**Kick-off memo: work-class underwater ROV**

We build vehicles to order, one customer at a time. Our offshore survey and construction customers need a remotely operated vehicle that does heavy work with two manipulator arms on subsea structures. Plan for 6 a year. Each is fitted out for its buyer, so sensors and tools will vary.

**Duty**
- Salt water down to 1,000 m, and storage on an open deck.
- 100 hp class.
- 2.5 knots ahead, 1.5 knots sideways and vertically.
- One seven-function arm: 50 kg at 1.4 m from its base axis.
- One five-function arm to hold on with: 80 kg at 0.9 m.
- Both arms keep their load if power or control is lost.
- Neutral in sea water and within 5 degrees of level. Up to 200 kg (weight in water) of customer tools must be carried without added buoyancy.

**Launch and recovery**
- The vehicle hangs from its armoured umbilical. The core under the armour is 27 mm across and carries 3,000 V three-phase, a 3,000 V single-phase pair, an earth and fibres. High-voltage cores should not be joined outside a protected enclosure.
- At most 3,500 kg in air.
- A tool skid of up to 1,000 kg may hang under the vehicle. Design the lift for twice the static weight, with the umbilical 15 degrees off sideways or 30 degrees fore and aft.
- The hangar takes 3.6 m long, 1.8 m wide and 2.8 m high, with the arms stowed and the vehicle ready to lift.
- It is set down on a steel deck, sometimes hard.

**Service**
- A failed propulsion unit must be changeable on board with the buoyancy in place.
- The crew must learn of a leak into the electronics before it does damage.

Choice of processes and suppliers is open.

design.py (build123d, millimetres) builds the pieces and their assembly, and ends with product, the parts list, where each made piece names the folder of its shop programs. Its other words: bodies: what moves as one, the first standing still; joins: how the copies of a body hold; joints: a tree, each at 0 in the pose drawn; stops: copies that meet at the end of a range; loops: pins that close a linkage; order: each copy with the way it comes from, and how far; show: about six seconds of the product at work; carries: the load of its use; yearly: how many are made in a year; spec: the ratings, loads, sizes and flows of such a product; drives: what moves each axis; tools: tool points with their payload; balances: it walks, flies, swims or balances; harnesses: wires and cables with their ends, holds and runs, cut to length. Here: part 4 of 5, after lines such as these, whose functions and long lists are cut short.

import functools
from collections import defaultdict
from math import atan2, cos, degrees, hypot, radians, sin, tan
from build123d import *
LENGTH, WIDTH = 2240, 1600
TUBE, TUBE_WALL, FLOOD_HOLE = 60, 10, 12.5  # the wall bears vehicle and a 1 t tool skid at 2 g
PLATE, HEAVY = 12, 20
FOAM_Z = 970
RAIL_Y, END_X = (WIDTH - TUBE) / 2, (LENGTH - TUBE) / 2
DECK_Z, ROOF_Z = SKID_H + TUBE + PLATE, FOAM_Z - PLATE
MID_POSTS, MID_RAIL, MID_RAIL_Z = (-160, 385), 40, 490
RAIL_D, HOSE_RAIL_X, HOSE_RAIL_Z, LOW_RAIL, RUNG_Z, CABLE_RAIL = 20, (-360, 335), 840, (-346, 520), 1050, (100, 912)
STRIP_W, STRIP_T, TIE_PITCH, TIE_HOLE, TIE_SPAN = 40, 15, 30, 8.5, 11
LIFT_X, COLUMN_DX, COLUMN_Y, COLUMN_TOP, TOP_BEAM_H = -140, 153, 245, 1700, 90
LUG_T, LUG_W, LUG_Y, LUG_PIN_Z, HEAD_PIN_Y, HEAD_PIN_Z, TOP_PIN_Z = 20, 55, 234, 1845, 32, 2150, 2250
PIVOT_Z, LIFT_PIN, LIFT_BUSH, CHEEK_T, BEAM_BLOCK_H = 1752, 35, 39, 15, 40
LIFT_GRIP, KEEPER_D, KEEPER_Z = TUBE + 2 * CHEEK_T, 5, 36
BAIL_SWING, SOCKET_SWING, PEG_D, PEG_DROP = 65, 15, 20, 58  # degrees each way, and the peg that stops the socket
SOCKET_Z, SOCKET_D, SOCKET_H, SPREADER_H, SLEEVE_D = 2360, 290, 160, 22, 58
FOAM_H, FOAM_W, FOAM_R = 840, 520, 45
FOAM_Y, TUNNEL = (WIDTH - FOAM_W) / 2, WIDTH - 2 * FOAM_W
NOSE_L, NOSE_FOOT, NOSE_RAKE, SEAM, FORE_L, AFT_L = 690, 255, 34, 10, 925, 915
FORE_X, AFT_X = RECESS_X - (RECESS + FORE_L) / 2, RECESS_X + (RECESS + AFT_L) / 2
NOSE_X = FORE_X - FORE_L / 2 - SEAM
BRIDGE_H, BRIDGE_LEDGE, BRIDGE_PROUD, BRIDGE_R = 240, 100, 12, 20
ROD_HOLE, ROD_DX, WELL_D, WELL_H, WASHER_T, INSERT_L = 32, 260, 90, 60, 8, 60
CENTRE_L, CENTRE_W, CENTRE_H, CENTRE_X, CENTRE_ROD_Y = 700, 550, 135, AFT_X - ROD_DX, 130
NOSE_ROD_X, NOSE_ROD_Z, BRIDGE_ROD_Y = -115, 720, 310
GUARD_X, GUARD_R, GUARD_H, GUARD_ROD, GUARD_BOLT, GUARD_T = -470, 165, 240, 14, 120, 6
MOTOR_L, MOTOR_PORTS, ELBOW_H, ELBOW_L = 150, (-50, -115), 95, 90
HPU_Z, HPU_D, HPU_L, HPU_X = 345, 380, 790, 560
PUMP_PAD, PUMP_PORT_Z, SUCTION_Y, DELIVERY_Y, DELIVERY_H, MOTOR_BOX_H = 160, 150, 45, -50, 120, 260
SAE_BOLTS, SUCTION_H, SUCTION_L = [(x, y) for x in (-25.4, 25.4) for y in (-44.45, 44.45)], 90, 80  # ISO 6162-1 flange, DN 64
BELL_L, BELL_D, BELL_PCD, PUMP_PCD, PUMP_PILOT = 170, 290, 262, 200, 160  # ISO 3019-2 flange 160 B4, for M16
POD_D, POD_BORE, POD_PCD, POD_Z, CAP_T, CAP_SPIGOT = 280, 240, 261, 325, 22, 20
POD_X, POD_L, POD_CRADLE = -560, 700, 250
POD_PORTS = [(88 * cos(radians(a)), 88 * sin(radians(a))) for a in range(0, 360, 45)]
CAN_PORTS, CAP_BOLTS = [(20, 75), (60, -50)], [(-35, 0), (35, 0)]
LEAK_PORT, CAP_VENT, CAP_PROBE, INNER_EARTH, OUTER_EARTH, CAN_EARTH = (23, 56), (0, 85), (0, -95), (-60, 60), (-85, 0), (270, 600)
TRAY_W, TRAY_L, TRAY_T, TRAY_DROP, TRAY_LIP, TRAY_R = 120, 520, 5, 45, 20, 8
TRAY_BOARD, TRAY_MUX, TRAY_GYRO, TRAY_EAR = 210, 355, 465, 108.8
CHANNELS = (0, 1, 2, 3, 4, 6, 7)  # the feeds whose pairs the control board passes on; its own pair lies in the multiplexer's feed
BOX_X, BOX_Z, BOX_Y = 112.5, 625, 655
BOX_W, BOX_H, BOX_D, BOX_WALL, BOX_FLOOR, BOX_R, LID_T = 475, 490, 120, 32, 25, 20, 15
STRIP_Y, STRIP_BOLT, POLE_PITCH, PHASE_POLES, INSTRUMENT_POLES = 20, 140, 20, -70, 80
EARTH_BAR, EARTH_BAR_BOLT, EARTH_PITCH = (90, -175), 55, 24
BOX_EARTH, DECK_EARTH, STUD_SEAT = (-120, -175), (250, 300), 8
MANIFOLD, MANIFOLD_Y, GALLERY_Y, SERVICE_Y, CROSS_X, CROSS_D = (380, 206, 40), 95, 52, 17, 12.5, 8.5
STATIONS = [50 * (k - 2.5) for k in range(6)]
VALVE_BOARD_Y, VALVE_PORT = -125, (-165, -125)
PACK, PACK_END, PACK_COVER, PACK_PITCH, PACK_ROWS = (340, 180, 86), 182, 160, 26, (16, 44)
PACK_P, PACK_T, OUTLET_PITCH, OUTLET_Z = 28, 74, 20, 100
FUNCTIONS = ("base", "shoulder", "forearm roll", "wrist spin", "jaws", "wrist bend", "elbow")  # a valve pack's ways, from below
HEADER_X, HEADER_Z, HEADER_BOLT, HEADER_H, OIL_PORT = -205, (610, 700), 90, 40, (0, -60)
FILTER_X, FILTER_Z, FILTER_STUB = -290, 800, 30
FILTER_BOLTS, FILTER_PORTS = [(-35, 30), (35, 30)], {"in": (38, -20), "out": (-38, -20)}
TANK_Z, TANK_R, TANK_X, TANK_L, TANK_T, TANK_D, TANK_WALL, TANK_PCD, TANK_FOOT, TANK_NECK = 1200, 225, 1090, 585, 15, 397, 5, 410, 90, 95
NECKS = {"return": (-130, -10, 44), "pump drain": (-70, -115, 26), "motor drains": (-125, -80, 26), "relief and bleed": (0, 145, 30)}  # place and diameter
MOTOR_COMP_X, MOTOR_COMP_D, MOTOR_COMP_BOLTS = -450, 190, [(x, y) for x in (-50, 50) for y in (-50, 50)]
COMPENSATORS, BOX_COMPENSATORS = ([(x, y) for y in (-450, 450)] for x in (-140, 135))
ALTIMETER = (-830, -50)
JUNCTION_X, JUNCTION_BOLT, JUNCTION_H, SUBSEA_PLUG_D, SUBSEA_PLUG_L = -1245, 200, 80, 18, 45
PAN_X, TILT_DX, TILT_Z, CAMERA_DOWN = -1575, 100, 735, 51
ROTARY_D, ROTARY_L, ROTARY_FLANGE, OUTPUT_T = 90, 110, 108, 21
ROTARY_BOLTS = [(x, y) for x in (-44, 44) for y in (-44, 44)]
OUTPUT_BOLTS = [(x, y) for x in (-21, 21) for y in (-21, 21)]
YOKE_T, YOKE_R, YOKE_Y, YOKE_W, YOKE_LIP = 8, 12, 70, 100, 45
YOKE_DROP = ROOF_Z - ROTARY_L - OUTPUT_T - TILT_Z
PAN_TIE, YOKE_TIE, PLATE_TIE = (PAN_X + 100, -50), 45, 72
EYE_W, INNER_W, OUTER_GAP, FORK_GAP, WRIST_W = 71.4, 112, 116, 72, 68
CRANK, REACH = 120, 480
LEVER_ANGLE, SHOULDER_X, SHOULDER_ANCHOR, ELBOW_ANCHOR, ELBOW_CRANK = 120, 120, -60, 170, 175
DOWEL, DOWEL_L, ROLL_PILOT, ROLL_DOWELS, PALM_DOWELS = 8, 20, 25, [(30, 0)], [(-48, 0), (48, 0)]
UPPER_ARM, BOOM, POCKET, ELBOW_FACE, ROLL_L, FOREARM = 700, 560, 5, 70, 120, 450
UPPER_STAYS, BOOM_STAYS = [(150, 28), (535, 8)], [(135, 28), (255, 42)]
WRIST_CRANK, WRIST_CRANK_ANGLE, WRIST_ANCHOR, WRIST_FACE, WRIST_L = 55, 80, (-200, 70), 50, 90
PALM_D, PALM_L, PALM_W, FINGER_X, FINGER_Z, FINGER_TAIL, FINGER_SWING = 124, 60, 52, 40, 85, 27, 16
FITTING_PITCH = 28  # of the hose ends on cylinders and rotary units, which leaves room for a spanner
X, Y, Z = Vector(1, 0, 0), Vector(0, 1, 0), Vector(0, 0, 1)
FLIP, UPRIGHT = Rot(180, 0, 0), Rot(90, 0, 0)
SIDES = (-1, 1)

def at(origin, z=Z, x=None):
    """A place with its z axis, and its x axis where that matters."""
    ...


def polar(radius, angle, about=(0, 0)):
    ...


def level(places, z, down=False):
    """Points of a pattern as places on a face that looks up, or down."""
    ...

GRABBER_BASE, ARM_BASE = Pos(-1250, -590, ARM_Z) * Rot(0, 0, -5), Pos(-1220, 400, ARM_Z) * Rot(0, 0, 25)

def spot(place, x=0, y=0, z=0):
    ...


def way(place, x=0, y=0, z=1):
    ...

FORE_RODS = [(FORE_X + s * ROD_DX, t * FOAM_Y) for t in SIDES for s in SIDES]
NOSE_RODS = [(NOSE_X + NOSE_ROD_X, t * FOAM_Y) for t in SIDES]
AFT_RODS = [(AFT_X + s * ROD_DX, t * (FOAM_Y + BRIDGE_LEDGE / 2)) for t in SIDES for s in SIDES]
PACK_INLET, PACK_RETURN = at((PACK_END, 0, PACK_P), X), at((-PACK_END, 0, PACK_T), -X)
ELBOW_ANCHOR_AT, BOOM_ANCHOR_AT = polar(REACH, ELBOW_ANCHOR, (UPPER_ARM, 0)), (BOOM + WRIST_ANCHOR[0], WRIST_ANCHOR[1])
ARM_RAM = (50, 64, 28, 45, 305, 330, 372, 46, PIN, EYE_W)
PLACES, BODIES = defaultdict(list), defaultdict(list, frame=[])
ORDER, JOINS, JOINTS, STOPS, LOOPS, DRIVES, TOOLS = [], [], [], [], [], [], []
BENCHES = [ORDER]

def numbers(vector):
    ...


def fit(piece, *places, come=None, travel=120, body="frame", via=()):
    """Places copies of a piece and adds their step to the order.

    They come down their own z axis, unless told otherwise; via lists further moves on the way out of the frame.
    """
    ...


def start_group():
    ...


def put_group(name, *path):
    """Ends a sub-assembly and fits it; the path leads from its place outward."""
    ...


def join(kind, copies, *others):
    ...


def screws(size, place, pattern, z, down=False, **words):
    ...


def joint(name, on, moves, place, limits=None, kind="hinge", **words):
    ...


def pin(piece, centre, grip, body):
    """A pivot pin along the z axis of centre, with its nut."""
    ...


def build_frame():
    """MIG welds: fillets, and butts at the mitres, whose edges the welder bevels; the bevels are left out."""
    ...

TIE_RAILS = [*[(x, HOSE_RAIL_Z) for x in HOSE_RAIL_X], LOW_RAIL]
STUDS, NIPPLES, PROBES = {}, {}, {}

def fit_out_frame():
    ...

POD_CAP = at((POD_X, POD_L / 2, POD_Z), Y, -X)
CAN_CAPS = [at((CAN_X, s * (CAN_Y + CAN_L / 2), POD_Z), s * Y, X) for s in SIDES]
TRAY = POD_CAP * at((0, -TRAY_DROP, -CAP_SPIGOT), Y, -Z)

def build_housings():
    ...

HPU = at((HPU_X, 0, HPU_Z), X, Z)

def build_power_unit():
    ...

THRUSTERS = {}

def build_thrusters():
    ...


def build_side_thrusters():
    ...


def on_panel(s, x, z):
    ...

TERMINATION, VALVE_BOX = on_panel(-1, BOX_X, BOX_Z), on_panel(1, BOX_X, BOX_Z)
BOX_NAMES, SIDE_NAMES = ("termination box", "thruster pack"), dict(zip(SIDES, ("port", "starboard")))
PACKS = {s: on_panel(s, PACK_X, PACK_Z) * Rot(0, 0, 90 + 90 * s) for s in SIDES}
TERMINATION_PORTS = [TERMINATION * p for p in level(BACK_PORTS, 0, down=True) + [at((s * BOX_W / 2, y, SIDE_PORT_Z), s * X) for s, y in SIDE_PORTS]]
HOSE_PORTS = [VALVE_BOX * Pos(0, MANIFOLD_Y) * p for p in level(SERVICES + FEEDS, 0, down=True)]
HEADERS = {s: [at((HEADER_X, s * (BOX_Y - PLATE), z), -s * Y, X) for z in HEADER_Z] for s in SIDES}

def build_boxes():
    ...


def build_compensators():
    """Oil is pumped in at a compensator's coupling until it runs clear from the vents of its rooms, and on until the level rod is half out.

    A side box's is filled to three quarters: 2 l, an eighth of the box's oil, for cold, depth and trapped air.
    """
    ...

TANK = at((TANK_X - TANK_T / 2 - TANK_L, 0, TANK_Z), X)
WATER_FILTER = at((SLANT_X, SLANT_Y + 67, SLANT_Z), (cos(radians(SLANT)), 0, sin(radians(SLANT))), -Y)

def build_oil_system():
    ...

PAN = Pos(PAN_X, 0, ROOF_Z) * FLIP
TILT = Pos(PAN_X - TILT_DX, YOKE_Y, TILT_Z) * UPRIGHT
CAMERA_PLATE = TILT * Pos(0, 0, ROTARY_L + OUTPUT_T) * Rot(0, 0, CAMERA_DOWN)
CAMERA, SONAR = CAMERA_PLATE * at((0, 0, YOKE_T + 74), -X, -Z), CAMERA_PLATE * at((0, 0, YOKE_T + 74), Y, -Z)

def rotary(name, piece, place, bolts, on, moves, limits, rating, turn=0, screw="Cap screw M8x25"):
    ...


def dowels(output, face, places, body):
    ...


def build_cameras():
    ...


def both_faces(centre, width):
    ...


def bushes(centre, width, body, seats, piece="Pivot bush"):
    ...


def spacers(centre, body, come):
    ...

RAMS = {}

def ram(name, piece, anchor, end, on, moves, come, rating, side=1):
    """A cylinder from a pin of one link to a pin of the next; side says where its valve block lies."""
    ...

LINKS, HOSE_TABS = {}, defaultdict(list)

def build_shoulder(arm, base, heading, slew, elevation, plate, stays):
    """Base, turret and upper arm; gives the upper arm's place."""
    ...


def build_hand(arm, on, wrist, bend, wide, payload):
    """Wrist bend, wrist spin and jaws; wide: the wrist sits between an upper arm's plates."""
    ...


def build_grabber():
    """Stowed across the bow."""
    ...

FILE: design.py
def build_arm(bend=145):
    """Stowed folded, turned to starboard."""
    upper = build_shoulder("arm", ARM_BASE, 150, (-30, 90), 60, "Upper arm plate", UPPER_STAYS)
    elbow = LINKS["arm elbow"] = upper * Pos(UPPER_ARM, 0) * Rot(0, 0, -bend)
    anchor, crank = upper * Pos(*ELBOW_ANCHOR_AT), elbow * Pos(*polar(CRANK, ELBOW_CRANK))
    roll, wrist = elbow * at((ELBOW_FACE, 0, 0), X, Y), elbow * Pos(FOREARM, 0)
    root = roll * Pos(0, 0, ROLL_L + OUTPUT_T)
    LINKS["arm forearm"] = wrist
    start_group()
    fork = fit("Elbow knuckle", elbow, body="arm elbow")
    bushes(elbow, INNER_W, "arm elbow", (fork, fork))
    joint("arm elbow", "arm upper arm", "arm elbow", elbow, (bend - 150, bend - 30))
    output = rotary("arm forearm roll", "Roll actuator", roll, ROTARY_BOLTS, "arm elbow", "arm forearm", (-135, 135), (300, 340, 45))
    dowels(output, root, ROLL_DOWELS, "arm forearm")
    start_group()
    flange = fit("Forearm flange", root, body="arm forearm")
    for s, z in ((1, FORK_GAP / 2), (-1, -FORK_GAP / 2 - PLATE)):
        join("weld", fit("Forearm cheek", wrist * Pos(0, 0, z), come=way(wrist) * s, body="arm forearm"), flange)
    put_group("forearm fork", way(root) * 40)
    screws("Cap screw M10x30", root, OUTPUT_BOLTS, 15, body="arm forearm")
    put_group("forearm", way(upper, 1, 0, 0) * 10, way(upper, 0, -1, 0) * 200)
    pin("Long pin", elbow * FLIP, OUTER_GAP + 2 * HEAVY, "arm upper arm")
    ram("arm elbow", "Arm cylinder", anchor, crank, "arm upper arm", "arm elbow", way(upper, 0, 1, 0), (1000, 1550, 30))
    spacers(anchor, "arm upper arm", way(upper, 0, 1, 0))
    pin("Long pin", anchor * FLIP, OUTER_GAP + 2 * HEAVY, "arm upper arm")
    pin("Crank pin", crank * FLIP, INNER_W, "arm elbow")
    build_hand("arm", "arm forearm", wrist, -42, False, 50)


SOCKET = Pos(LIFT_X, 0, SOCKET_Z)


def lift_pin(centre, body):
    tail = both_faces(centre, LIFT_GRIP)[1]
    fit("Lift pin", centre * Pos(0, 0, LIFT_GRIP / 2), travel=140, body=body)
    fit("Washer M24", tail, travel=50, body=body)
    fit("Lock nut M24", tail * Pos(0, 0, 4), travel=50, body=body)
    join("press", fit("Keeper pin", tail * at((0, 18, KEEPER_Z), Y), travel=40, body=body), f"Lift pin-{len(PLACES['Lift pin'])}")


def build_lift_fitting():
    """The bail swings fore and aft and the socket athwart, so that both line up with the umbilical and are only pulled."""
    athwart = lambda y, z: at((LIFT_X, y, z), X)
    swing, pivots = athwart(0, TOP_PIN_Z), [at((LIFT_X, s * LUG_Y, PIVOT_Z), s * Y) for s in SIDES]
    start_group()
    yoke = fit("Lift yoke", athwart(0, LUG_PIN_Z) * Pos(0, 0, -LUG_T / 2), body="bail")
    for pivot, foot in zip(pivots, join("weld", fit("Bail foot", *pivots, come=-Z, body="bail"), yoke)):
        bushes(pivot, LUG_W, "bail", (foot, foot), "Lift bush")
    put_group("lift yoke", Z * 120)
    for pivot in pivots:
        lift_pin(pivot, "frame")
    start_group()
    head = fit("Lift head", athwart(0, HEAD_PIN_Z) * Pos(0, 0, -LUG_T / 2), body="bail")
    sleeve = join("weld", fit("Lift sleeve", swing * Pos(0, 0, -LUG_W / 2), body="bail"), head)
    peg = join("weld", fit("Stop peg", swing * Pos(0, -PEG_DROP), body="bail"), head)
    bushes(swing, LUG_W, "bail", (sleeve, sleeve), "Lift bush")
    put_group("lift head", Z * 120)
    for s in SIDES:
        foot, top = athwart(s * LUG_Y, LUG_PIN_Z), athwart(s * HEAD_PIN_Y, HEAD_PIN_Z)
        legs = fit("Lift leg", *both_faces(at(foot.position, X, top.position - foot.position), LUG_T), body="bail")
        for centre in (foot, top):
            for piece, face in zip(("Hex bolt M24x80", "Lock nut M24"), both_faces(centre, LUG_T + 2 * PLATE)):
                fit(piece, face, travel=85, body="bail")
    start_group()
    socket = fit("Umbilical socket", SOCKET, body="socket")
    cheeks = join("weld", fit("Socket cheek", swing * Pos(0, 0, TUBE / 2), swing * Pos(0, 0, -LIFT_GRIP / 2), come=-Z, body="socket"), socket)
    potting = join("glue", fit("Socket potting", SOCKET, body="socket"), socket)
    BENCHES[-1][-1] = {"put": [potting], "in_place": "poured"}
    put_group("socket", Z * 150)
    lift_pin(swing, "socket")
    joint("bail swing", "frame", "bail", at((LIFT_X, 0, PIVOT_Z), Y), (-BAIL_SWING, BAIL_SWING), holds_by="load")
    joint("socket swing", "bail", "socket", swing, (-SOCKET_SWING, SOCKET_SWING), holds_by="load")
    for s, leg in zip((1, -1), legs):
        STOPS.append({"joint": "bail swing", "at": s * BAIL_SWING, "between": [leg, "Bail rest-2"]})
        STOPS.append({"joint": "socket swing", "at": s * SOCKET_SWING, "between": [cheeks[0], peg]})


def build_buoyancy():
    seat, ledge = FOAM_Z + FOAM_H - WELL_H, FOAM_Z + FOAM_H - BRIDGE_H

    def tie(rod, places, through_deck=True):
        fit("Foam washer", *places, travel=80)
        fit(rod, *[p * Pos(0, 0, WASHER_T + 25) for p in places], travel=900)
        fit("Lock nut M16", *[p * Pos(0, 0, WASHER_T) for p in places], travel=80)
        for place in places if through_deck else ():
            fit("Lock nut M16", place * Pos(0, 0, ROOF_Z - seat) * FLIP, travel=26, via=[Y * (130 if place.position.Y > 0 else -130), Z * -45])

    def block(piece, place, inserts=(), come=Z):
        name = fit(piece, place, come=come, travel=1000)
        if inserts:
            join("glue", fit("Foam insert", *[place * p for p in inserts], travel=70), name)

    for s in SIDES:
        block("Fore block", Pos(FORE_X, s * FOAM_Y, FOAM_Z), [at((-FORE_L / 2, e * GUARD_BOLT, NOSE_ROD_Z), -X) for e in SIDES])
        block("Aft block", Pos(AFT_X, s * FOAM_Y, FOAM_Z) * Rot(0, 0, 90 + 90 * s), [Pos(e * ROD_DX, FOAM_Y - BRIDGE_ROD_Y, FOAM_H - BRIDGE_H) for e in SIDES])
    tie("Tie rod", level(FORE_RODS + AFT_RODS, seat))
    start_group()
    block("Centre block", Pos(CENTRE_X, 0, ledge - CENTRE_H), [Pos(0, s * CENTRE_ROD_Y, CENTRE_H) for s in SIDES])
    block("Bridge block", Pos(AFT_X, 0, ledge))
    tie("Bridge rod", level([(CENTRE_X, s * CENTRE_ROD_Y) for s in SIDES], seat), False)
    put_group("bridge", Z * 500)
    tie("Bridge rod", level([(AFT_X + e * ROD_DX, s * BRIDGE_ROD_Y) for e in SIDES for s in SIDES], seat), False)
    for s, beacon in zip(SIDES, ("Recovery flasher", "Locating beacon")):
        nose = Pos(NOSE_X, s * FOAM_Y, FOAM_Z)
        guard = nose * Pos(GUARD_X, 0, FOAM_H)
        fit("Seam spacer", *[nose * at((SEAM, e * GUARD_BOLT, NOSE_ROD_Z), -X) for e in SIDES])
        block("Nose block", nose, [Pos(GUARD_X + e * GUARD_BOLT, 0, FOAM_H) for e in SIDES], -X)
        tie("Nose rod", [nose * at((WELL_H - NOSE_L, e * GUARD_BOLT, NOSE_ROD_Z), -X) for e in SIDES], False)
        start_group()
        base = fit("Guard base", guard)
        for piece, turn in (("Inner hoop", -45), ("Outer hoop", 45)):
            join("weld", fit(piece, guard * Rot(0, 0, turn)), base)
        fit(beacon, guard * Pos(0, 0, GUARD_T), come=X, travel=300)
        screws("Countersunk screw M5x16", guard, [(e * 60, 0) for e in SIDES], 0, down=True)
        put_group(beacon.lower(), Z * 50)
        screws("Hex bolt M16x30", guard, [(e * GUARD_BOLT, 0) for e in SIDES], GUARD_T)
    tie("Tie rod", level(NOSE_RODS, seat))


build_frame()
fit_out_frame()
build_boxes()
build_housings()
build_thrusters()
build_power_unit()
build_compensators()
build_side_thrusters()
build_arm()
build_grabber()
build_oil_system()
build_cameras()
build_lift_fitting()
build_buoyancy()

# ---------------------------------------------------------------- hoses and cables

# Supply rails
#   3000 V, three-phase, 20 A: umbilical > three poles of the terminal strip, in at the top and out at the bottom > pump motor.
#   3000 V, one phase, 0.7 A: umbilical > two more poles > transformer > 230 V, 5 A > power supply.
#   24 V, 20 A: power supply > bow junction box > eight lamps, three cameras, sonar, pan and tilt actuators.
#   24 V, 4 A: power supply > control board, whose 2 A fuses feed the valve board, valve packs, altimeter, depth sensor, multiplexer and gyro.
#   207 bar, 190 l/min: reservoir, which its spring holds 0.4 bar over the sea > pump > pressure filter > thruster pack > six motors; back by the return filter.
#   207 bar, 30 l/min: tooling pump > valve packs > arms; back by the return filter.
#   Case drains: pump > reservoir; thruster motors and starboard valve pack > headers > water filter, as does the port valve pack, > reservoir.
#   0.7 bar over the sea: one compensator for each box, one for the pump motor, and one for the bearing housings of each side, to starboard with the bell housing.
#   Earth: umbilical > earth bar > termination box, pump motor > frame, and transformer's housing > supply's housing, each strapped to the frame as well.
# The controller shares the pump's flow among the thrusters, and holds the motor to 75 kW.
# The valve board drives the servo valves; the valve packs drive the arms and read their joints and the reservoir.
# Each of them, each sensor and the control board has an RS-485 pair of its own to an isolated channel of the multiplexer, so that a wet lead silences only its unit.
# The control board reads a water probe in each pressure housing and in the termination box.
# The valve packs and the bow junction box report their own probes over their data leads.
# The stop button is at the surface, where it opens the umbilical's contactors; without oil, the overcentre and check valves hold the arms.

# For each free stretch of a harness: its length, and the points that the fitter leads it through
WAYS = {
    "arm jaws shut": [[148, (-1615, 685, 165), (-1635, 685, 140), (-1635, 650, 125)]],
    "grabber jaws shut": [[148, (-1200, 135, 355), (-1210, 125, 385), (-1240, 145, 395)]],
    "starboard stern A": [[305, (235, 550, 730), (240, 485, 795), (280, 460, 845)], [410]],
    "starboard stern B": [[255, (240, 565, 755), (250, 515, 810), (280, 490, 845)], [385]],
    "port stern A": [[1305, (170, 405, 715), (115, 5, 765), (110, -275, 805), (180, -460, 840), (245, -515, 855)], [360]],
    "port stern B": [[1275, (170, 405, 745), (105, 15, 790), (105, -235, 825), (130, -335, 840), (180, -430, 850), (250, -490, 855)], [365]],
    "starboard vertical A": [[615, (145, 565, 720), (165, 515, 775), (205, 490, 930), (190, 520, 1085), (140, 535, 1140)]],
    "starboard vertical B": [[505, (145, 575, 750), (160, 530, 790), (190, 510, 920), (175, 540, 1040), (130, 555, 1085)]],
    "port vertical A": [[1415, (105, 180, 710), (130, 45, 735), (165, -100, 795), (220, -295, 925), (230, -430, 1045), (180, -510, 1125)]],
    "port vertical B": [[1395, (130, 155, 720), (160, 0, 750), (200, -165, 815), (235, -345, 925), (225, -455, 1010), (170, -530, 1075)]],
    "port bow A": [[1345, (25, 515, 725), (-60, 240, 825), (-80, -170, 830), (-110, -320, 840), (-220, -485, 855), (-295, -530, 860)], [335]],
    "port bow B": [[1305, (20, 525, 750), (-80, 240, 845), (-100, -150, 855), (-130, -300, 860), (-220, -455, 860), (-295, -500, 860)], [350]],
    "starboard bow A": [[465, (-40, 545, 725), (-110, 495, 770), (-235, 495, 835)], [355]],
    "starboard bow B": [[445, (-35, 555, 750), (-100, 515, 785), (-215, 515, 835)], [325]],
    "port pack supply": [[830, (995, -165, 300), (710, -455, 190), (680, -625, 130)], [330]],
    "port bow drain": [[510, (-625, -650, 445), (-480, -510, 515), (-420, -490, 530)], [200, (-280, -510, 565)]],
    "port bow compensation": [[355, (-270, -420, 580)], [580]],
    "port vertical drain": [[630, (-20, -730, 1010), (-100, -630, 905), (-195, -535, 700)]],
    "port vertical compensation": [[790, (-220, -560, 715), (-215, -530, 760), (-210, -515, 880), (-170, -625, 1265), (-130, -645, 1340)]],
    "port stern drain": [[715, (620, -645, 480), (415, -440, 775)], [605, (-70, -515, 635)]],
    "port stern compensation": [[595, (-100, -520, 715), (-5, -450, 755), (195, -380, 830)], [790, (370, -365, 850), (410, -385, 850), (615, -530, 850), (900, -620, 785)]],
    "port drains": [[1385, (-125, -495, 605), (-30, -420, 590), (115, -365, 565), (325, -345, 530), (610, -355, 475), (815, -400, 415), (930, -465, 370)]],
    "starboard pack supply": [[870], [330]],
    "starboard bow drain": [[500, (-630, 650, 445), (-475, 515, 510), (-410, 490, 530)], [200, (-280, 510, 565)]],
    "starboard bow compensation": [[355, (-270, 420, 580)], [780, (-865, 620, 615), (-925, 630, 665)]],
    "starboard vertical drain": [[630, (-25, 725, 1005), (-105, 630, 905), (-215, 540, 725)]],
    "starboard vertical compensation": [[850, (-170, 550, 755), (25, 605, 1110), (95, 625, 1320)]],
    "starboard stern drain": [[715, (620, 645, 480), (415, 440, 775)], [610, (285, 420, 810), (190, 420, 735), (60, 445, 710), (-25, 470, 650), (-100, 525, 615)]],
    "starboard stern compensation": [[615, (-85, 495, 710), (55, 395, 730), (150, 365, 770), (260, 360, 835)], [570, (425, 365, 845), (525, 385, 820)]],
    "starboard drains": [[1770, (-105, 440, 610), (55, 280, 605), (470, 5, 570), (870, -270, 440), (990, -420, 390)]],
    "port pack return": [[670, (-100, -730, 300), (-155, -730, 380), (-170, -730, 485), (-135, -725, 720), (-165, -720, 780)]],
    "starboard pack return": [[1015, (-265, 725, 330), (-390, 655, 385), (-465, 295, 465)], [1320, (-480, -240, 480), (-470, -480, 460), (-440, -595, 440), (-390, -660, 435), (-265, -705, 470), (-155, -690, 575), (-140, -680, 710), (-175, -680, 760)]],
    "Pack bleed": [[605, (85, -685, 115), (195, -695, 120)]],
    "Motor lead": [[505]],
    "Transformer lead": [[270, (475, -720, 540), (490, -735, 480), (465, -715, 420)]],
    "Mains link": [[1405, (550, -645, 240), (630, -515, 195), (635, -210, 190)], [790, (630, 510, 160), (525, 655, 235)]],
    "24 V mains": [[930, (475, 665, 375), (430, 690, 385), (390, 680, 385), (315, 605, 390), (245, 580, 395), (-20, 595, 440)], [430, (-590, 485, 355)], [850, (-385, 565, 505), (-420, 555, 520), (-500, 500, 575), (-690, 175, 870)], [180, (-875, 125, 910)], [350, (-1090, 120, 880), (-1160, 125, 880)]],
    "Frame earth": [[345, (145, 285, 225)]],
    "Transformer input": [[120], [104, (434, -531, 392)]],
    "Transformer output": [[120]],
    "Power supply input": [[120], [104, (434, 531, 258)]],
    "Power supply output": [[117]],
    "Thruster pack feed": [[225, (-520, 187, 332), (-508, 219, 348), (-480, 302, 334)]],
    "Thruster pack lead": [[295, (-450, 495, 410)], [690, (155, 505, 520), (250, 550, 505)]],
    "Port pack feed": [[245, (-522, 173, 339), (-516, 212, 367)]],
    "Port pack lead": [[545, (-495, 440, 440), (-490, 380, 485), (-505, 200, 510)], [1210, (-470, -265, 495), (-445, -515, 450), (-410, -620, 420), (-360, -680, 390), (-285, -710, 355), (-140, -735, 310)]],
    "Starboard pack feed": [[265, (-518, 162, 334), (-508, 197, 338), (-495, 305, 278), (-497, 333, 266)]],
    "Starboard pack lead": [[705, (-470, 555, 290), (-380, 660, 325), (-260, 710, 330)]],
    "Altimeter feed": [[305, (-513, 146, 330), (-494, 179, 314), (-496, 208, 280), (-511, 235, 261), (-549, 304, 242)]],
    "Altimeter lead": [[620, (-635, 470, 290), (-725, 375, 365), (-730, 255, 410)], [335, (-780, -20, 345)]],
    "Depth sensor feed": [[325, (-536, 134, 339), (-566, 179, 344), (-623, 277, 291), (-625, 316, 271)]],
    "Control supply": [[215, (-632, 284, 325), (-597, 211, 343)]],
    "Multiplexer feed": [[195, (-524, 84, 346), (-525, 37, 369), (-525, -7, 361)]],
    "Gyro feed": [[260, (-527, 64, 340), (-547, -55, 397), (-557, -96, 398)]],
    "Fibre tail": [[425, (-561, 52, 414), (-560, -4, 392)]],
    "Video tail": [[430, (-625, 119, 386), (-610, 22, 401), (-598, -11, 393)]],
    "Level sensor lead": [[1045, (1120, 190, 1155), (1105, 215, 1125), (1070, 230, 1095), (810, 170, 1010), (695, 160, 955)], [785, (275, 320, 825), (260, 375, 770), (360, 560, 600), (410, 675, 455), (395, 705, 375)]],
    "Fibre lead": [[1110, (-370, -705, 510), (-500, -600, 505), (-535, -190, 520)], [575, (-595, 340, 505), (-580, 430, 470)]],
    "Video lead": [[830, (-665, 440, 475), (-675, 250, 605), (-720, 95, 865)], [180, (-880, 75, 910)], [350, (-1090, 80, 880), (-1155, 80, 880)]],
    "Valve board feed": [[160, (266, 705, 499), (230, 731, 494), (194, 726, 489)]],
    "Servo valve 1": [[190, (187, 746, 580)]],
    "Servo valve 2": [[180, (158, 745, 583)]],
    "Servo valve 3": [[175, (127, 744, 580)]],
    "Servo valve 4": [[175, (98, 744, 580)]],
    "Servo valve 5": [[180, (67, 745, 583)]],
    "Servo valve 6": [[195, (38, 746, 580)]],
    "Lamp 1": [[290]],
    "Lamp 2": [[290]],
    "Lamp 3": [[290]],
    "Lamp 4": [[290]],
    "Lamp 5": [[290]],
    "Lamp 6": [[310, (-1295, -225, 1160), (-1360, -225, 1210), (-1445, -225, 1215)]],
    "Lamp 7": [[310, (-1295, 225, 1160), (-1360, 225, 1210), (-1445, 225, 1215)]],
    "Pilot camera 1": [[145, (-1300, -55, 1155)]],
    "Pilot camera 2": [[145, (-1300, 55, 1155)]],
    "Pan actuator": [[330, (-1315, 20, 910)]],
    "Camera head": [[280, (-1300, -50, 910)], [640, (-1550, -65, 930), (-1590, -65, 920), (-1655, -10, 900), (-1650, 55, 890), (-1605, 90, 885), (-1485, 45, 880), (-1435, 40, 840), (-1465, 80, 780), (-1505, 90, 780)], [270, (-1715, 115, 745), (-1750, 75, 740), (-1740, 50, 735)], [525, (-1705, 100, 830), (-1790, 55, 850), (-1830, -25, 785), (-1785, -45, 755)], [285, (-1670, -55, 850), (-1620, -80, 890), (-1585, -115, 885)], [190, (-1705, -60, 820), (-1690, -85, 855), (-1700, -125, 870)], [350, (-1660, -65, 830), (-1595, -85, 810), (-1560, -115, 735)]],
    "bow box compensation": [[410, (-950, -720, 345), (-890, -740, 390)], [365, (-880, -745, 535), (-910, -745, 585), (-1060, -730, 685)], [760, (-1215, -200, 895)]],
    "port header compensation": [[710, (-140, -345, 400)]],
    "starboard header compensation": [[710, (-140, 345, 400)]],
    "termination box compensation": [[570, (-25, -535, 210), (-35, -535, 325), (60, -535, 500), (95, -575, 545)]],
    "thruster pack compensation": [[560, (-15, 535, 200), (-25, 545, 295), (65, 540, 500), (100, 580, 550)]],
    "pump motor compensation": [[680, (-230, 20, 975), (-130, 75, 850), (-60, 125, 660)]],
    "bell housing compensation": [[650, (-10, 550, 820)], [615, (585, 110, 610)]],
    "arm base": [[685, (-380, 670, 205), (-640, 525, 200)], [108], [114], [170], [53], [70], [94]],
    "arm wrist bend": [[140, (-1740, 555, 535)], [87], [72], [102], [56], [63], [83]],
    "arm wrist spin": [[315, (-1580, 805, 500), (-1585, 805, 435)], [170], [105], [91], [117], [170], [90], [71], [87], [67], [114]],
    "arm": [[755, (-570, 665, 315), (-735, 625, 315)], [800, (-1110, 440, 350), (-1215, 495, 335)], [330, (-1355, 630, 380), (-1395, 675, 340), (-1400, 670, 265)], [380], [175, (-1315, 605, 425)], [335, (-1500, 720, 765), (-1550, 760, 805), (-1610, 790, 775)], [143], [145], [185], [146], [149], [185], [130], [132], [124], [126], [124], [127], [132], [135], [180], [110], [92], [81], [76], [80], [96], [160], [149], [129], [113], [124], [106], [145], [132], [185]],
    "grabber base": [[655, (-580, -740, 205)], [108], [114], [170], [82], [105], [130]],
    "grabber": [[735, (-415, -670, 295)], [785, (-1150, -625, 345), (-1225, -580, 350), (-1225, -490, 335), (-1140, -385, 275)], [295, (-1120, -225, 195), (-1115, -195, 150), (-1135, -205, 95)], [113], [165, (-1140, -125, 280)], [375, (-1120, -160, 250), (-1075, -20, 170), (-1095, 35, 170)], [142], [146], [190], [132], [135], [185], [124], [127], [124], [128], [180], [110], [88], [73], [58], [70], [93], [128], [106], [121], [99], [140]],
    "Suction": [[645, (530, 45, 700)]],
    "Pressure": [[840, (-200, 430, 780), (-15, 340, 775), (160, 425, 775)]],
    "Pump to filter": [[665], [1020, (-125, -10, 655), (-305, 130, 710), (-350, 290, 750)]],
    "Return": [[1305, (-190, 50, 605), (-245, -465, 760)]],
    "Filter to reservoir": [[1390, (-360, -265, 770), (-325, -155, 810), (-255, -70, 885), (-140, -30, 995), (5, -55, 1100), (205, -110, 1175)]],
    "Umbilical tail": [[90], [535, (-140, 15, 2360)], [990, (-115, 280, 1840), (-95, 305, 1680), (-70, 280, 1535), (-20, 170, 1210)], [875, (-5, 140, 985), (0, 100, 920), (30, -40, 820), (70, -240, 780)]],
    "Pump case drain": [[805, (895, -205, 555), (770, -230, 670), (555, -205, 780)], [475, (235, -160, 865), (215, -120, 960), (280, -85, 1045)]],
    "Drains to reservoir": [[910, (825, -410, 375), (730, -305, 530), (535, -250, 745), (430, -240, 800)], [525, (225, -220, 865), (205, -180, 975), (275, -140, 1080)]],
    "Termination": [[150, (80, -710, 750)], [160, (145, -710, 750)], [370, (125, -715, 745), (150, -735, 685)], [360, (95, -720, 750), (60, -740, 695), (-30, -725, 600)]],
    "Motor tails": [[140, (70, -710, 540)], [140, (105, -690, 510), (145, -700, 505), (180, -695, 485)]],
    "Instrument tails": [[170, (230, -710, 570)], [160, (270, -700, 530)]],
    "Box earth": [[185, (155, -690, 485), (125, -690, 495)]],
    "starboard pack bleed": [[405, (395, 720, 285), (425, 700, 315), (405, 650, 385), (330, 635, 415)], [525, (70, 600, 435), (-95, 515, 525), (-165, 535, 585)]],
    "Transformer earth": [[110, (349, -512, 331)]],
    "Transformer housing earth": [[245, (355, -600, 170), (330, -600, 130)]],
    "Power supply earth": [[110, (349, 512, 319)]],
    "Power supply housing earth": [[245, (355, 600, 170), (330, 600, 130)]],
    "Water probes": [[420, (-560, 475, 410), (-510, 475, 470), (-475, 430, 500), (-430, 355, 510)], [410, (-265, 305, 485), (-70, 285, 355)], [485, (100, 270, 310), (340, 180, 245), (400, 190, 235)], [635, (-565, 465, 385), (-510, 500, 395), (-445, 485, 415), (-410, 435, 430), (-405, 320, 445)], [720, (-410, -180, 390), (-410, -350, 340), (-440, -420, 305), (-490, -455, 270), (-540, -445, 240)], [465, (-455, -210, 480), (-420, -280, 500)], [555, (-215, -340, 495), (-65, -435, 455), (20, -525, 430)], [410, (-270, -310, 485), (-80, -290, 360)], [485, (135, -265, 300), (345, -185, 240), (410, -200, 230)]],
    "Multiplexer data": [[165]],
    "Probe tail": [[370]],
}
# Where the lines of an arm's bundle part, and the way they run there
BREAKOUTS = {
    ("arm base", "feed"): ((-131, 668, 200), (-1, 0, 0)),
    ("arm base", "base"): ((-770, 515, 190), (-10, 2, -1)),
    ("arm wrist bend", "feed"): ((-1695, 545, 565), (-7, -3, -6)),
    ("arm wrist bend", "bend"): ((-1755, 630, 505), (1, 9, -4)),
    ("arm wrist spin", "feed"): ((-1590, 765, 560), (2, 7, -7)),
    ("arm wrist spin", "spin"): ((-1600, 725, 285), (0, -6, -8)),
    ("arm", "feed"): ((-146, 675, 285), (-1, 0, 0)),
    ("arm", "shoulder"): ((-1400, 610, 200), (-1, -8, -6)),
    ("arm", "elbow"): ((-1320, 560, 495), (-4, -8, 5)),
    ("arm", "roll"): ((-1630, 775, 710), (-1, -4, -9)),
    ("grabber base", "feed"): ((-131, -668, 200), (-1, 0, 0)),
    ("grabber base", "base"): ((-775, -720, 190), (-9, 3, -1)),
    ("grabber", "feed"): ((-146, -672, 285), (-1, 0, 0)),
    ("grabber", "shoulder"): ((-1170, -255, 70), (-6, -8, -1)),
    ("grabber", "bend"): ((-1180, -75, 285), (-8, 6, -1)),
    ("grabber", "spin"): ((-1140, 95, 215), (-5, 6, 6)),
}
HARNESSES, FITTED_OUT = [], "@socket"


def lead(copy, place, z=0, by="mould"):
    """A cable leaves a copy along the z axis of a place."""
    return {"on": copy, "by": by, "at": numbers(spot(place, z=z)), "out": numbers(way(place)), "row": numbers(way(place, 1, 0, 0))}


def port(copy, place, z=0):
    """A hose's end; its swaged fitting, and the port of a bought unit, are not drawn."""
    return lead(copy, place, z, "fitting")


def tie(copy, point, along):
    return {"tie": copy, "at": numbers(point), "along": numbers(along)}


def taped(copy, point, along):
    return {"by": "tape", "on": copy, "at": numbers(point), "along": numbers(along)}


def on_rail(rail, y, line, over=1):
    """A tie over or under the fore (1), aft (2) or low (3) hose rail."""
    x, z = TIE_RAILS[rail - 1]
    return tie(f"Hose rail-{rail}", (x, y, z + over * (STRIP_T + line["d"] + 1) / 2), X)


def along_pod(angle, d):
    return taped("Control housing-1", spot(Pos(POD_X, 0, POD_Z) * Rot(0, angle, 0), y=80, z=(POD_D + d + 1) / 2), Y)


def hose(bore, d):
    """Compact hose, ISO 18752; the suction hose has a wire helix."""
    return {"kind": f"black hydraulic hose DN{bore}", "d": d}


def cable(kind, d, *cores):
    """cores: net, colour and amps, pin by pin."""
    return {"kind": kind, "d": d, "cores": [[net, str(k), str(k), colour, amps] for k, (net, colour, amps) in enumerate(cores, 1)]}


def pair(kind, d, amps, plus="+24V", minus="GND"):
    return cable(kind, d, (plus, "red", amps), (minus, "black", amps))


def bus(feed, channel, amps, kind="4x0.75 screened cable", d=9):
    return cable(kind, d, (feed, "red", amps), ("GND", "black", amps), (f"A{channel}", "white", 0.05), (f"B{channel}", "blue", 0.05))


def tails(cores, first=1):
    """Single cores inside a box, from consecutive pins; those for 3000 V have 2 mm of insulation."""
    size = lambda net, amps: ("1x4 silicone cable", 4.5) if net in ("L", "N", "PE") else ("1x6 silicone cable 3300 V", 7.5) if amps > 5 else ("1x1.5 silicone cable 3300 V", 6)
    return [{**dict(zip(("kind", "d"), size(net, amps))), "cores": [[net, str(first + k), str(1 + k), colour, amps]]} for k, (net, colour, amps) in enumerate(cores)]


def harness(name, places, stretches, lines, cover=None, after=FITTED_OUT, covered=99):
    """places: ends and holds by name; stretches: pairs of their names; lines: a hose or cable, and the two ends that it joins."""
    ways = WAYS.get(name, [[0]] * len(stretches))
    runs = [[a, length, *map(list, points), b] for (a, b), (length, *points) in zip(stretches, ways)]
    HARNESSES.append({"name": name, "after": after, "ends": {k: v for k, v in places.items() if "along" not in v},
                      "holds": {k: v for k, v in places.items() if "along" in v}, "runs": [{"via": run, "cover": cover} if cover and k < covered else run for k, run in enumerate(runs)],
                      "cables": [{**line, "from": a, "to": b} for line, a, b in lines]})


def lay(name, lines, start, *rest, **words):
    """A hose or cable, or a list of them side by side, from one end by its ties to the other."""
    names = ["start", *[f"tie {k}" for k in range(1, len(rest))], "end"]
    harness(name, dict(zip(names, (start, *rest))), list(zip(names, names[1:])),
            [(line, "start", "end") for line in (lines if isinstance(lines, list) else [lines])], **words)


DN3, DN4, DN6, DN8, DN12, DN16 = hose(3, 6), hose(4, 8), hose(6, 11.5), hose(8, 13), hose(12, 20), hose(16, 24)
PRESSURE, RETURN, SUCTION = hose(25, 36), hose(32, 44), hose(63, 78)  # 6.5, 3.9 and 1.2 m/s
PHASES, INSTRUMENTS = [("L1", "brown", 20), ("L2", "black", 20), ("L3", "grey", 20)], [("HV1", "red", 0.7), ("HV2", "blue", 0.7)]
EARTH = ("PE", "green-yellow", 0)
FIBRE, JOINT_LEAD = {"kind": "fibre", "d": 3}, {"kind": "sensor robot cable", "d": 4, "amps": 0.05}
# At full speed, with oil of 100 cSt, a function's two hoses lose 12 bar at most in DN6, and 30 in the others
ARM_HOSES = dict(zip(FUNCTIONS, (DN6, DN6, DN3, DN4, DN3, DN4, DN6)))


def pack_port(s, place):
    return port(f"Valve pack-{(3 + s) // 2}", PACKS[s] * place)


def pack_socket(s, k):
    """An electric lead's outlet in a valve pack's cover, counted from below."""
    return lead(f"Valve pack-{(3 + s) // 2}", PACKS[s] * at((-PACK_COVER, s * OUTLET_PITCH * (3 - k), OUTLET_Z), -X))


def header_port(s, row, k):
    """The lower header gathers drains; the upper one shares out compensation."""
    return port(f"Header block-{2 + s + row}", HEADERS[s][row] * Pos(28 * (k - 2.5), 0, HEADER_H))


def pipe_power():
    service = lambda k: port(f"Hose adaptor-{k + 1}", HOSE_PORTS[k], 30)
    main = lambda k: port(f"Main adaptor-{k}", PLACES["Main adaptor"][k - 1], 35)
    suction = lambda k: port(f"Suction elbow-{k}", PLACES["Suction elbow"][k - 1] * at((SUCTION_L, 0, SUCTION_H), X))
    filtered = lambda s, end: port(f"Oil filter-{(3 + s) // 2}", on_panel(s, FILTER_X, FILTER_Z) * Pos(*FILTER_PORTS[end]) * FLIP, FILTER_STUB)
    neck = lambda name: port("Bladder-1", TANK * Pos(*NECKS[name][:2]) * FLIP, TANK_NECK)
    lay("Suction", SUCTION, suction(2), suction(1))
    lay("Pump to filter", PRESSURE, port("Delivery elbow-1", PLACES["Delivery elbow"][0] * at((ELBOW_L, 0, DELIVERY_H), X)),
        taped("Electric motor-1", (HPU_X - 430, DELIVERY_Y, HPU_Z + MOTOR_BOX_H + (PRESSURE["d"] + 1) / 2), X), filtered(1, "in"))
    lay("Pressure", PRESSURE, filtered(1, "out"), main(2))
    lay("Return", RETURN, main(1), filtered(-1, "in"))
    lay("Filter to reservoir", RETURN, filtered(-1, "out"), neck("return"))
    stations = [("starboard stern", 2, 450), ("port stern", 2, -540), ("starboard vertical", 0, 0), ("port vertical", 0, 0), ("port bow", 1, -540), ("starboard bow", 1, 510)]
    for station, (name, rail, y) in enumerate(stations):
        for k, elbow in enumerate(THRUSTERS[name + " propeller"]["oil"]):
            lay(f"{name} {'AB'[k]}", DN12, service(2 * station + k), *[on_rail(rail, y + 30 * k, DN12)] * bool(rail), port(*elbow))
    for s, side in SIDE_NAMES.items():
        lay(f"{side} pack supply", DN8, port("Pump-1", HPU * at((-20, -58 * s, BELL_L + 305), -s * Y)), taped("Deck-1", (620, 660 * s, DECK_Z + 7), X), pack_port(s, PACK_INLET))
        lay(f"{side} pack return", DN8, pack_port(s, PACK_RETURN), *[along_pod(20, DN8["d"])] * (s > 0),
            port("Oil filter-1", on_panel(-1, FILTER_X, FILTER_Z) * at((65, -10 - 15 * s, 45 - 20 * s), X)))
        for k, name in ((0, "bow"), (2, "vertical"), (5, "stern")):
            ports = THRUSTERS[f"{side} {name} propeller"]
            rail = {"bow": 3, "stern": 2}.get(name)
            lay(f"{side} {name} drain", DN8, port(*ports["drain"]), *([on_rail(rail, s * (480 if rail == 3 else 420), DN8, 1 if rail == 3 else -1)] if rail else []), header_port(s, 0, k))
            lay(f"{side} {name} compensation", DN4, header_port(s, 1, k), *([on_rail(rail, s * 360, DN4)] if rail else []), port(*ports["compensation"]))
        lay(f"{side} drains", DN12, header_port(s, 0, 4), port("Water filter-1", WATER_FILTER * at((-58, 0, 130 + 30 * s), -X)))
    lay("Pump case drain", DN16, port("Pump-1", HPU * Rot(0, 0, 50) * at((150, 0, BELL_L + 212), X)), on_rail(2, -180, DN16, -1), neck("pump drain"))
    lay("Drains to reservoir", DN16, port("Water filter-1", WATER_FILTER * at((-58, 0, -20), -X)), on_rail(2, -240, DN16, -1), neck("motor drains"))
    lay("Pack bleed", DN4, port(*NIPPLES["port pack"]), port("Water filter-1", WATER_FILTER * FLIP, 300), cover="red sleeve")
    lay("starboard pack bleed", DN4, port(*NIPPLES["starboard pack"]), taped("Side panel-2", (200, BOX_Y - PLATE - 4.5, 415), X), header_port(1, 0, 3))


def pipe_compensation():
    rooms = {"bow box": port("Bow junction box-1", Pos(JUNCTION_X, -130, FOAM_Z) * FLIP), "port header": header_port(-1, 1, 3), "starboard header": header_port(1, 1, 3)}
    for name, room in rooms.items():
        ties = [taped("Fore mid rail-1", (-870, MID_RAIL / 2 + 4.5 - RAIL_Y, MID_RAIL_Z), Z), taped("Post-1", (-END_X, TUBE + 4.5 - WIDTH / 2, 740), Z)] * (name == "bow box")
        lay(name + " compensation", DN4, port(*NIPPLES[name + " compensator"]), *ties, room)
    for k, (name, (x, y)) in enumerate(zip(BOX_NAMES, BOX_COMPENSATORS), 1):
        outlet = Pos(x, y, DECK_Z + 50) * Rot(0, 0, 150 if y > 0 else -150) * at((MOTOR_COMP_D / 2, 0, 0), X)
        lay(name + " compensation", DN4, port(f"Box compensator-{k}", outlet), port(*NIPPLES[name]))
    lay("pump motor compensation", DN8, port("Motor compensator-1", at((MOTOR_COMP_X + MOTOR_COMP_D / 2, 0, FOAM_Z + 50), X)), port("Electric motor-1", HPU * Rot(0, 0, -30) * at((HPU_D / 2, 0, -600), X)))
    lay("bell housing compensation", DN4, header_port(1, 1, 4), on_rail(2, 330, DN4, -1), port(*NIPPLES["bell housing"]))


def driven(joint_name):
    return next(entry["by"] for entry in DRIVES if entry["joint"] == joint_name)


def pipe_arm(arm, s, bundles):
    """Each function has two hoses, from its own A and B ports of the valve pack, and each joint a lead; they run in spiral wrap along the upper arm's posts."""
    palm, wrist = LINKS[arm + " hand"], LINKS[arm + " wrist"] * at((WRIST_FACE, 0, 0), X, Z)
    (wrist_motor, swivel), panel = driven(arm + " wrist spin"), f"Side panel-{(3 + s) // 2}"
    lines_of = lambda *names: [f"{name} {line}" for name in names for line in "AB"] + [names[0] + " lead"]

    def outlets(copy, names, places):
        return {name: (lead if name.endswith("lead") else port)(copy, place) for name, place in zip(names, places)}

    def cylinder(name, middle, out):
        """The two ports and the encoder's outlet lie in a row along it."""
        return outlets(driven(f"{arm} {name}")[0], lines_of(name), [RAMS[f"{arm} {name}"] * Pos(FITTING_PITCH * k, 0) * at(middle, out) for k in (-1, 0, 1)])

    def round_case(copy, names, axis, radius, z, rows=1, turn=0, lean=0):
        """They lie in rows round a rotary unit, the first row at z."""
        step, middle = degrees(FITTING_PITCH / radius), (len(names) - 1) // rows / 2
        return outlets(copy, names, [axis * Rot(0, 0, turn + step * (k // rows - middle)) * at((radius, 0, z - FITTING_PITCH * (k % rows)), (2, 0, lean)) for k in range(len(names))])

    def at_pack(names):
        row = lambda name: FUNCTIONS.index(name.rsplit(" ", 1)[0])
        return {name: pack_socket(s, row(name)) if name.endswith("lead") else port(*NIPPLES[s, name]) for name in names}

    def bundle(name, feeds, units, panel=None, holds={}, trunk=None):
        """The lines leave their wrap at a breakout before the feeds, and at one before each unit."""
        forks = {"feed": {"from " + line: end for line, end in feeds.items()}, **units}
        places = {**holds, **{fork: dict(zip(("at", "along"), map(list, BREAKOUTS[name, fork]))) for fork in forks}, **{line: end for ends in forks.values() for line, end in ends.items()}}
        if panel:
            places["feed"] = taped(panel, *BREAKOUTS[name, "feed"])
        trunk = trunk or [("feed", *units)]
        harness(name, places, trunk + [(fork, line) for fork, ends in forks.items() for line in ends],
                [(JOINT_LEAD if line.endswith("lead") else ARM_HOSES[line[:-2]], "from " + line, line) for line in feeds], "spiral", covered=len(trunk))

    posts = {name: tie(tab, spot(place, 0, 31, -d / 2), way(place, 1, 0, 0)) for name, (tab, place), d in zip(("base post", "root post", "outer post"), HOSE_TABS[arm], bundles)}
    spin = round_case(wrist_motor, lines_of("wrist spin", "jaws"), wrist, ROTARY_D / 2, 72, 2, lean=-1)
    units = {"shoulder": cylinder("shoulder", (90, 42, -15), (1, 0, -2))}
    trunk = [("feed", "base post"), ("base post", "root post"), ("root post", "shoulder"), ("root post", "outer post")]
    bundle(arm + " base", at_pack(lines_of("base")), {"base": cylinder("base", (90, -ARM_RAM[1] / 2, 0), (-1, -2, 0))}, panel)
    if arm == "grabber":
        units.update(bend=cylinder("wrist bend", (69, 30, 15), Z), spin=spin)
        trunk += [("outer post", "bend"), ("outer post", "spin")]
    else:
        (case, output), roll = driven("arm forearm roll"), LINKS["arm elbow"] * at((ELBOW_FACE, 0, 0), X, Z)
        units.update(elbow=cylinder("elbow", (90, 42, 15), Z), roll=round_case(case, lines_of(*FUNCTIONS[2:6]), roll, 53, 104, 2, -20, -1))
        trunk += [("root post", "elbow"), ("outer post", "roll")]
        bundle("arm wrist bend", round_case(output, lines_of("wrist bend"), roll, 50, ROLL_L + 10, turn=180), {"bend": cylinder("wrist bend", (69, 30, -15), -Z)})
        bundle("arm wrist spin", round_case(output, list(spin), roll, 50, ROLL_L + 10), {"spin": spin})
    bundle(arm, at_pack([line for ends in units.values() for line in ends]), units, panel, posts, trunk)
    lay(f"{arm} jaws shut", DN3, port(swivel, palm * Rot(0, 0, 35) * at((PALM_D / 2, 0, -10), X)), port(*NIPPLES[arm + " hand"]))


def bulkhead(place):
    """The outer and the inner end of the connector, penetrator or sensor that is screwed in there; its tails are terminated after threading."""
    for piece, length in (("Bulkhead connector", 35), ("Fibre penetrator", 35), ("Power penetrator", 70), ("Main penetrator", 80), ("Depth sensor", 60)):
        for k, other in enumerate(PLACES[piece], 1):
            if (other.position - place.position).length < 1:
                return lead(f"{piece}-{k}", other, length), {**lead(f"{piece}-{k}", other * FLIP, 14, "lead"), "fitted_in_place": True}

POD_LEADS = [bulkhead(POD_CAP * p) for p in level(POD_PORTS, CAP_T)]
TERMINATION_LEADS = [bulkhead(p) for p in TERMINATION_PORTS]
VALVE_LEADS = bulkhead(VALVE_BOX * Pos(*VALVE_PORT))


def on_cable_rail(side, d):
    return [tie("Cable rail-1", (x, CABLE_RAIL[0] + side * (RAIL_D + d + 1) / 2, CABLE_RAIL[1]), X) for x in (-790, -960)]


def wire_power():
    transformer, supply = ([bulkhead(cap * p) for p in level(CAN_PORTS, CAP_T)] for cap in CAN_CAPS)
    leg = at((LIFT_X + (LUG_T + PLATE) / 2, LUG_Y, LUG_PIN_Z), X, (0, HEAD_PIN_Y - LUG_Y, HEAD_PIN_Z - LUG_PIN_Z))
    # From the bail's leg the tail passes the axis of its pivots, so that a swing only bends it
    holds = [{"by": "Socket potting-1", "at": numbers(spot(SOCKET, z=100)), "along": numbers(Z)}, tie("Lift leg-3", spot(leg, 130, -41.5), way(leg, 1, 0, 0)),
             tie("Column rung-1", (LIFT_X + COLUMN_DX - STRIP_T / 2 - 14.5, 150, RUNG_Z), Z)]
    threaded = {**TERMINATION_LEADS[0][0], "fitted_in_place": True}  # the bare cable goes through the socket, and then into its penetrator
    lay("Umbilical tail", [cable("6x6 umbilical cable 3300 V", 24, *PHASES, *INSTRUMENTS, EARTH), FIBRE],
        {"by": "open", "at": numbers(spot(SOCKET, z=SOCKET_H + 30)), "out": numbers(-Z), "body": "socket"}, *holds, threaded, cover="yellow sleeve")
    lay("Motor lead", cable("4x6 cable 3300 V", 22, *PHASES, EARTH), TERMINATION_LEADS[1][0], lead("Electric motor-1", HPU * at((225, 75, -470), Y)))
    lay("Transformer lead", cable("3x1.5 cable 3300 V", 16, *INSTRUMENTS, EARTH), TERMINATION_LEADS[2][0], transformer[0][0])
    mains = [("L", "brown", 5), ("N", "blue", 5), EARTH]
    lay("Mains link", cable("3x1.5 cable", 11, *mains), transformer[1][0], taped("Deck-1", (650, 47.5, DECK_Z + 6), Y), supply[0][0])
    first, second = on_cable_rail(1, 14)
    harness("24 V mains", {"supply": supply[1][0], "rail": on_rail(3, 570, {"d": 20}, -1), "pod": POD_LEADS[0][0], "tie 1": first, "tie 2": second,
                           "bow": lead("Bow junction box-1", Pos(JUNCTION_X, 125, FOAM_Z) * FLIP)},
            [("supply", "rail"), ("rail", "pod"), ("rail", "tie 1"), ("tie 1", "tie 2"), ("tie 2", "bow")],
            [(pair("2x1.5 cable", 9, 4, "VIN"), "supply", "pod"),
             ({"kind": "2x6 cable", "d": 14, "cores": [["LAMPS", "3", "1", "red", 20], ["GND", "4", "2", "black", 20]]}, "supply", "bow")])

    poles = lambda x, side: {**lead("Terminal strip-1", TERMINATION * at((x, STRIP_Y + 25 * side, BOX_FLOOR + 28), side * Y, X), by="ferrule"), "pitch": POLE_PITCH}
    bar = lambda k: lead("Earth bar-1", TERMINATION * at((EARTH_BAR[0] + EARTH_PITCH * (k - 1.5), EARTH_BAR[1] + 8, BOX_FLOOR + 12), Y, X), by="ferrule")
    inlet, motor, instruments, fibre = (ends[1] for ends in TERMINATION_LEADS)

    def fan_out(name, penetrator, after=fibre["on"], **branches):
        harness(name, {"penetrator": penetrator, **{to: end for to, (end, _) in branches.items()}}, [("penetrator", to) for to in branches],
                [(line, "penetrator", to) for to, (_, lines) in branches.items() for line in lines], after=after)

    def earth(name, out, rings_under=0):
        stud, place = STUDS[name]
        return lead(stud, at(spot(place, z=STUD_SEAT + 1.6 * rings_under), out, way(place)), by="ring M8")

    # The fibre's weld is a fusion splice
    fan_out("Termination", inlet, phases=(poles(PHASE_POLES, 1), tails(PHASES)), instruments=(poles(INSTRUMENT_POLES, 1), tails(INSTRUMENTS, 4)),
            earth=(bar(2), tails([EARTH], 6)), fibre=({**fibre, "by": "weld"}, [FIBRE]))
    fan_out("Motor tails", motor, phases=(poles(PHASE_POLES, -1), tails(PHASES)), earth=(bar(1), tails([EARTH], 4)))
    fan_out("Instrument tails", instruments, instruments=(poles(INSTRUMENT_POLES, -1), tails(INSTRUMENTS)), earth=(bar(3), tails([EARTH], 3)))
    lay("Box earth", cable("1x6 silicone cable", 5.5, EARTH), bar(0), earth("box", X), after=fibre["on"])
    lay("Frame earth", cable("1x16 cable", 9, EARTH), earth("deck", -X), lead("Electric motor-1", HPU * at((0, -HPU_D / 2, -440), -Y)))
    outputs = cable("3x1.5 silicone cable", 7.5, *mains), cable("4x4 silicone cable", 11, ("VIN", "red", 4), ("GND", "black", 4), ("LAMPS", "brown", 20), ("GND", "blue", 20))
    for unit, can, cap, (way_in, way_out), live, output in zip(("Transformer", "Power supply"), ("transformer", "supply"), CAN_CAPS, (transformer, supply), (INSTRUMENTS, mains[:2]), outputs):
        terminal = lambda x, y: lead(unit + "-1", cap * Pos(x, y, -CAP_SPIGOT - 90), by="ferrule")
        # The earth core goes to the cap's own stud first, and from there to the unit
        fan_out(unit + " input", way_in[1], unit + "-1", unit=(terminal(*CAN_PORTS[0]), tails(live)), cap=(earth(can + " inside", X), tails([EARTH], 3)))
        lay(unit + " earth", tails([EARTH]), earth(can + " inside", way(cap, *polar(1, 240), 0), 1), terminal(-80, -10), after=unit + "-1")
        lay(unit + " output", output, way_out[1], terminal(*CAN_PORTS[1]), after=unit + "-1")
        lay(unit + " housing earth", cable("1x16 cable", 9, EARTH), earth(can + " outside", -Z), earth(can + " deck", X))


def wire_control():
    socket = lambda board, k: {"board": board + " board-1", "ref": f"J{k}", "keyed": "numbered sleeves"}
    pack = lambda s: pack_socket(s, FUNCTIONS.index("jaws"))  # the jaws have no sensor
    mux = lambda y, by, x=0: {**lead("Fibre multiplexer-1", TRAY * Pos(TRAY_MUX + x, y, TRAY_T + 40), by=by), "fitted_in_place": by != "LC"}
    outside = [("Thruster pack", 1.3, 4, on_rail(3, 510, {"d": 9}, -1), VALVE_LEADS[0]), ("Port pack", 0.7, 3, along_pod(0, 9), pack(-1)),
               ("Starboard pack", 0.7, 5, pack(1)), ("Altimeter", 0.2, 6, along_pod(-45, 9), lead("Altimeter-1", Pos(*ALTIMETER, DECK_Z + 120))), ("Depth sensor", 0.1, 7)]
    for feed, (name, amps, k, *rest) in enumerate(outside):
        lay(name + " feed", bus(f"FEED{feed}", feed, amps, "4x0.25 cable", 4.5), socket("Control", feed + 2), POD_LEADS[k][1], after="Gyro-1")
        if rest:
            lay(name + " lead", bus(f"FEED{feed}", feed, amps), POD_LEADS[k][0], *rest)
    video = {"kind": "video and data cable", "d": 6, "amps": 0.1}
    for name, line, start, finish in (("Control supply", pair("2x0.75 cable", 5.5, 4, "VIN"), POD_LEADS[0][1], socket("Control", 1)),
                                      ("Multiplexer feed", bus("FEED5", "", 0.5, "4x0.25 cable", 4.5), socket("Control", 7), mux(35, "JST XH 4")),
                                      ("Gyro feed", bus("FEED6", 6, 0.4, "4x0.25 cable", 4.5), socket("Control", 8), lead("Gyro-1", TRAY * Pos(TRAY_GYRO - 25, 0, TRAY_T + 85), by="JST XH 4")),
                                      ("Fibre tail", FIBRE, POD_LEADS[2][1], mux(0, "LC")), ("Video tail", video, POD_LEADS[1][1], mux(-32, "D-sub 15"))):
        lay(name, line, start, finish, after="Gyro-1")
    channels = [(f"{net}{k}", colour, 0.05) for k in CHANNELS for net, colour in (("A", "white"), ("B", "blue"))]
    lay("Multiplexer data", cable("7x2x0.14 twisted pair cable", 6, *channels), socket("Control", 10), mux(20, "JST PHD 14", 30), after="Gyro-1")
    lay("Level sensor lead", {"kind": "sensor cable", "d": 6, "amps": 0.05}, lead("Level sensor-1", at((TANK_X + TANK_T / 2 + 15, 85, TANK_Z), Y)),
        on_rail(2, 300, {"d": 6}), lead("Valve pack-2", PACKS[1] * at((PACK[0] / 2, -3 * OUTLET_PITCH, PACK_ROWS[1]), X)))
    lay("Fibre lead", {"kind": "black fibre", "d": 6}, TERMINATION_LEADS[3][0], along_pod(-15, 6), POD_LEADS[2][0])
    lay("Video lead", {**video, "d": 13}, POD_LEADS[1][0], *on_cable_rail(-1, 13), lead("Bow junction box-1", Pos(JUNCTION_X, 80, FOAM_Z) * FLIP))

    lay("Valve board feed", bus("VIN", "", 1.3, "4x0.25 cable", 4.5), VALVE_LEADS[1], socket("Valve", 1), after="Valve board-1")
    for k, x in enumerate(STATIONS):
        coils = cable("3x0.25 cable", 4, (f"COIL{2 * k}", "white", 0.1), ("+24V", "red", 0.2), (f"COIL{2 * k + 1}", "blue", 0.1))
        valve = VALVE_BOX * at((x, MANIFOLD_Y - 49, BOX_FLOOR + MANIFOLD[2] + 25), -Y)
        lay(f"Servo valve {k + 1}", coils, socket("Valve", k + 2), lead(f"Servo valve-{k + 1}", valve, by="lead"), after="Valve board-1")


def wire_probes():
    """One moulded loom, with a pair for each water probe."""
    outer, inner = bulkhead(POD_CAP * Pos(*LEAK_PORT, CAP_T))
    cores = [core for k in range(len(PROBES)) for core in ((f"LEAK{k}", "white", 0.001), ("GND", "black", 0.001))]
    lay("Probe tail", cable("8x0.14 cable", 5.5, *cores), {"board": "Control board-1", "ref": "J12"}, inner, after="Gyro-1")
    places = {"pod": outer, "top": along_pod(45, 11), **{name: lead(*probe) for name, probe in PROBES.items()}}
    for s, side in SIDE_NAMES.items():
        places[side + " rail"] = on_rail(3, s * 310, {"d": 9}, -1)
        places[side + " column"] = taped(f"Column tube-{3 + s}", (LIFT_X + COLUMN_DX, s * (COLUMN_Y + TUBE / 2 + 3), 330), X)
    stretches = [("pod", "starboard rail"), ("starboard rail", "starboard column"), ("starboard column", "supply"), ("pod", "top"), ("top", "control"),
                 ("top", "port rail"), ("port rail", "termination"), ("port rail", "port column"), ("port column", "transformer")]
    pins = lambda k: [[net, str(2 * k + pin), str(pin), colour, amps] for pin, (net, colour, amps) in enumerate(cores[2 * k:2 * k + 2], 1)]
    harness("Water probes", places, stretches, [({"kind": "2x0.5 cable", "d": 5, "cores": pins(k)}, "pod", name) for k, name in enumerate(PROBES)])


def wire_bow():
    plugs = (lead(f"Subsea plug-{k}", place, SUBSEA_PLUG_L) for k, place in enumerate(PLACES["Subsea plug"], 1))
    under = lambda y: lead("Bow junction box-1", Pos(JUNCTION_X, y, FOAM_Z) * FLIP)
    signals = lambda amps: {"kind": "power and signal robot cable", "d": 6, "amps": amps}
    for piece, line in (("Lamp", pair("2x0.75 cable", 8, 2.1)), ("Pilot camera", signals(0.2))):
        for k, place in enumerate(PLACES[piece], 1):
            if place.position.Z > FOAM_Z:
                lay(f"{piece} {k}", line, next(plugs), lead(f"{piece}-{k}", place * FLIP, 28))
    r = ROTARY_D / 2
    lay("Pan actuator", signals(1), under(20), lead("Camera actuator-1", PAN * at((r, 0, 24), X)))
    places = {"box": under(PAN_TIE[1]), "pan": tie("Fore foam deck-1", (*PAN_TIE, ROOF_Z - 8), X), "yoke": tie("Camera yoke-1", (PAN_X, YOKE_Y + YOKE_T + 8, TILT_Z + YOKE_DROP - YOKE_TIE), X),
              "plate": tie("Tilt plate-1", spot(CAMERA_PLATE, 0, PLATE_TIE, -7.5), way(CAMERA_PLATE, 1, 0, 0)), "tilt": lead("Camera actuator-2", TILT * at((-r, 0, 28), -X)),
              "camera": lead("Main camera-1", CAMERA * FLIP, 135), "sonar": lead("Sonar-1", CAMERA_PLATE * at((57, 110, YOKE_T + 74), X)),
              "lamp": lead("Lamp-8", PLACES["Lamp"][7] * FLIP, 28)}
    harness("Camera head", places, [("box", "pan"), ("pan", "yoke"), ("yoke", "tilt"), ("yoke", "plate"), ("plate", "camera"), ("plate", "sonar"), ("plate", "lamp")],
            [(signals(amps), "box", name) for name, amps in (("tilt", 1), ("camera", 0.5), ("sonar", 0.7), ("lamp", 2.1))], "spiral")


pipe_arm("arm", 1, (41, 41, 28))
pipe_arm("grabber", -1, (34, 34, 26))
pipe_power()
wire_power()
wire_control()
wire_probes()
wire_bow()
pipe_compensation()


# ---------------------------------------------------------------- the product

ALUMINIUM, SHEET, CASTING, STAINLESS, ACETAL = "aluminium 6061-T6", "aluminium 5052-H32", "aluminium A356", "stainless steel 316", "acetal (POM)"
BRONZE = "phosphor bronze"
YELLOW, NAVY, BLUE, GREY, BLACK = "#d9ae12 paint", "#1d2735 paint", "#1f2f66 paint", "#59626b paint", "#17191a paint"
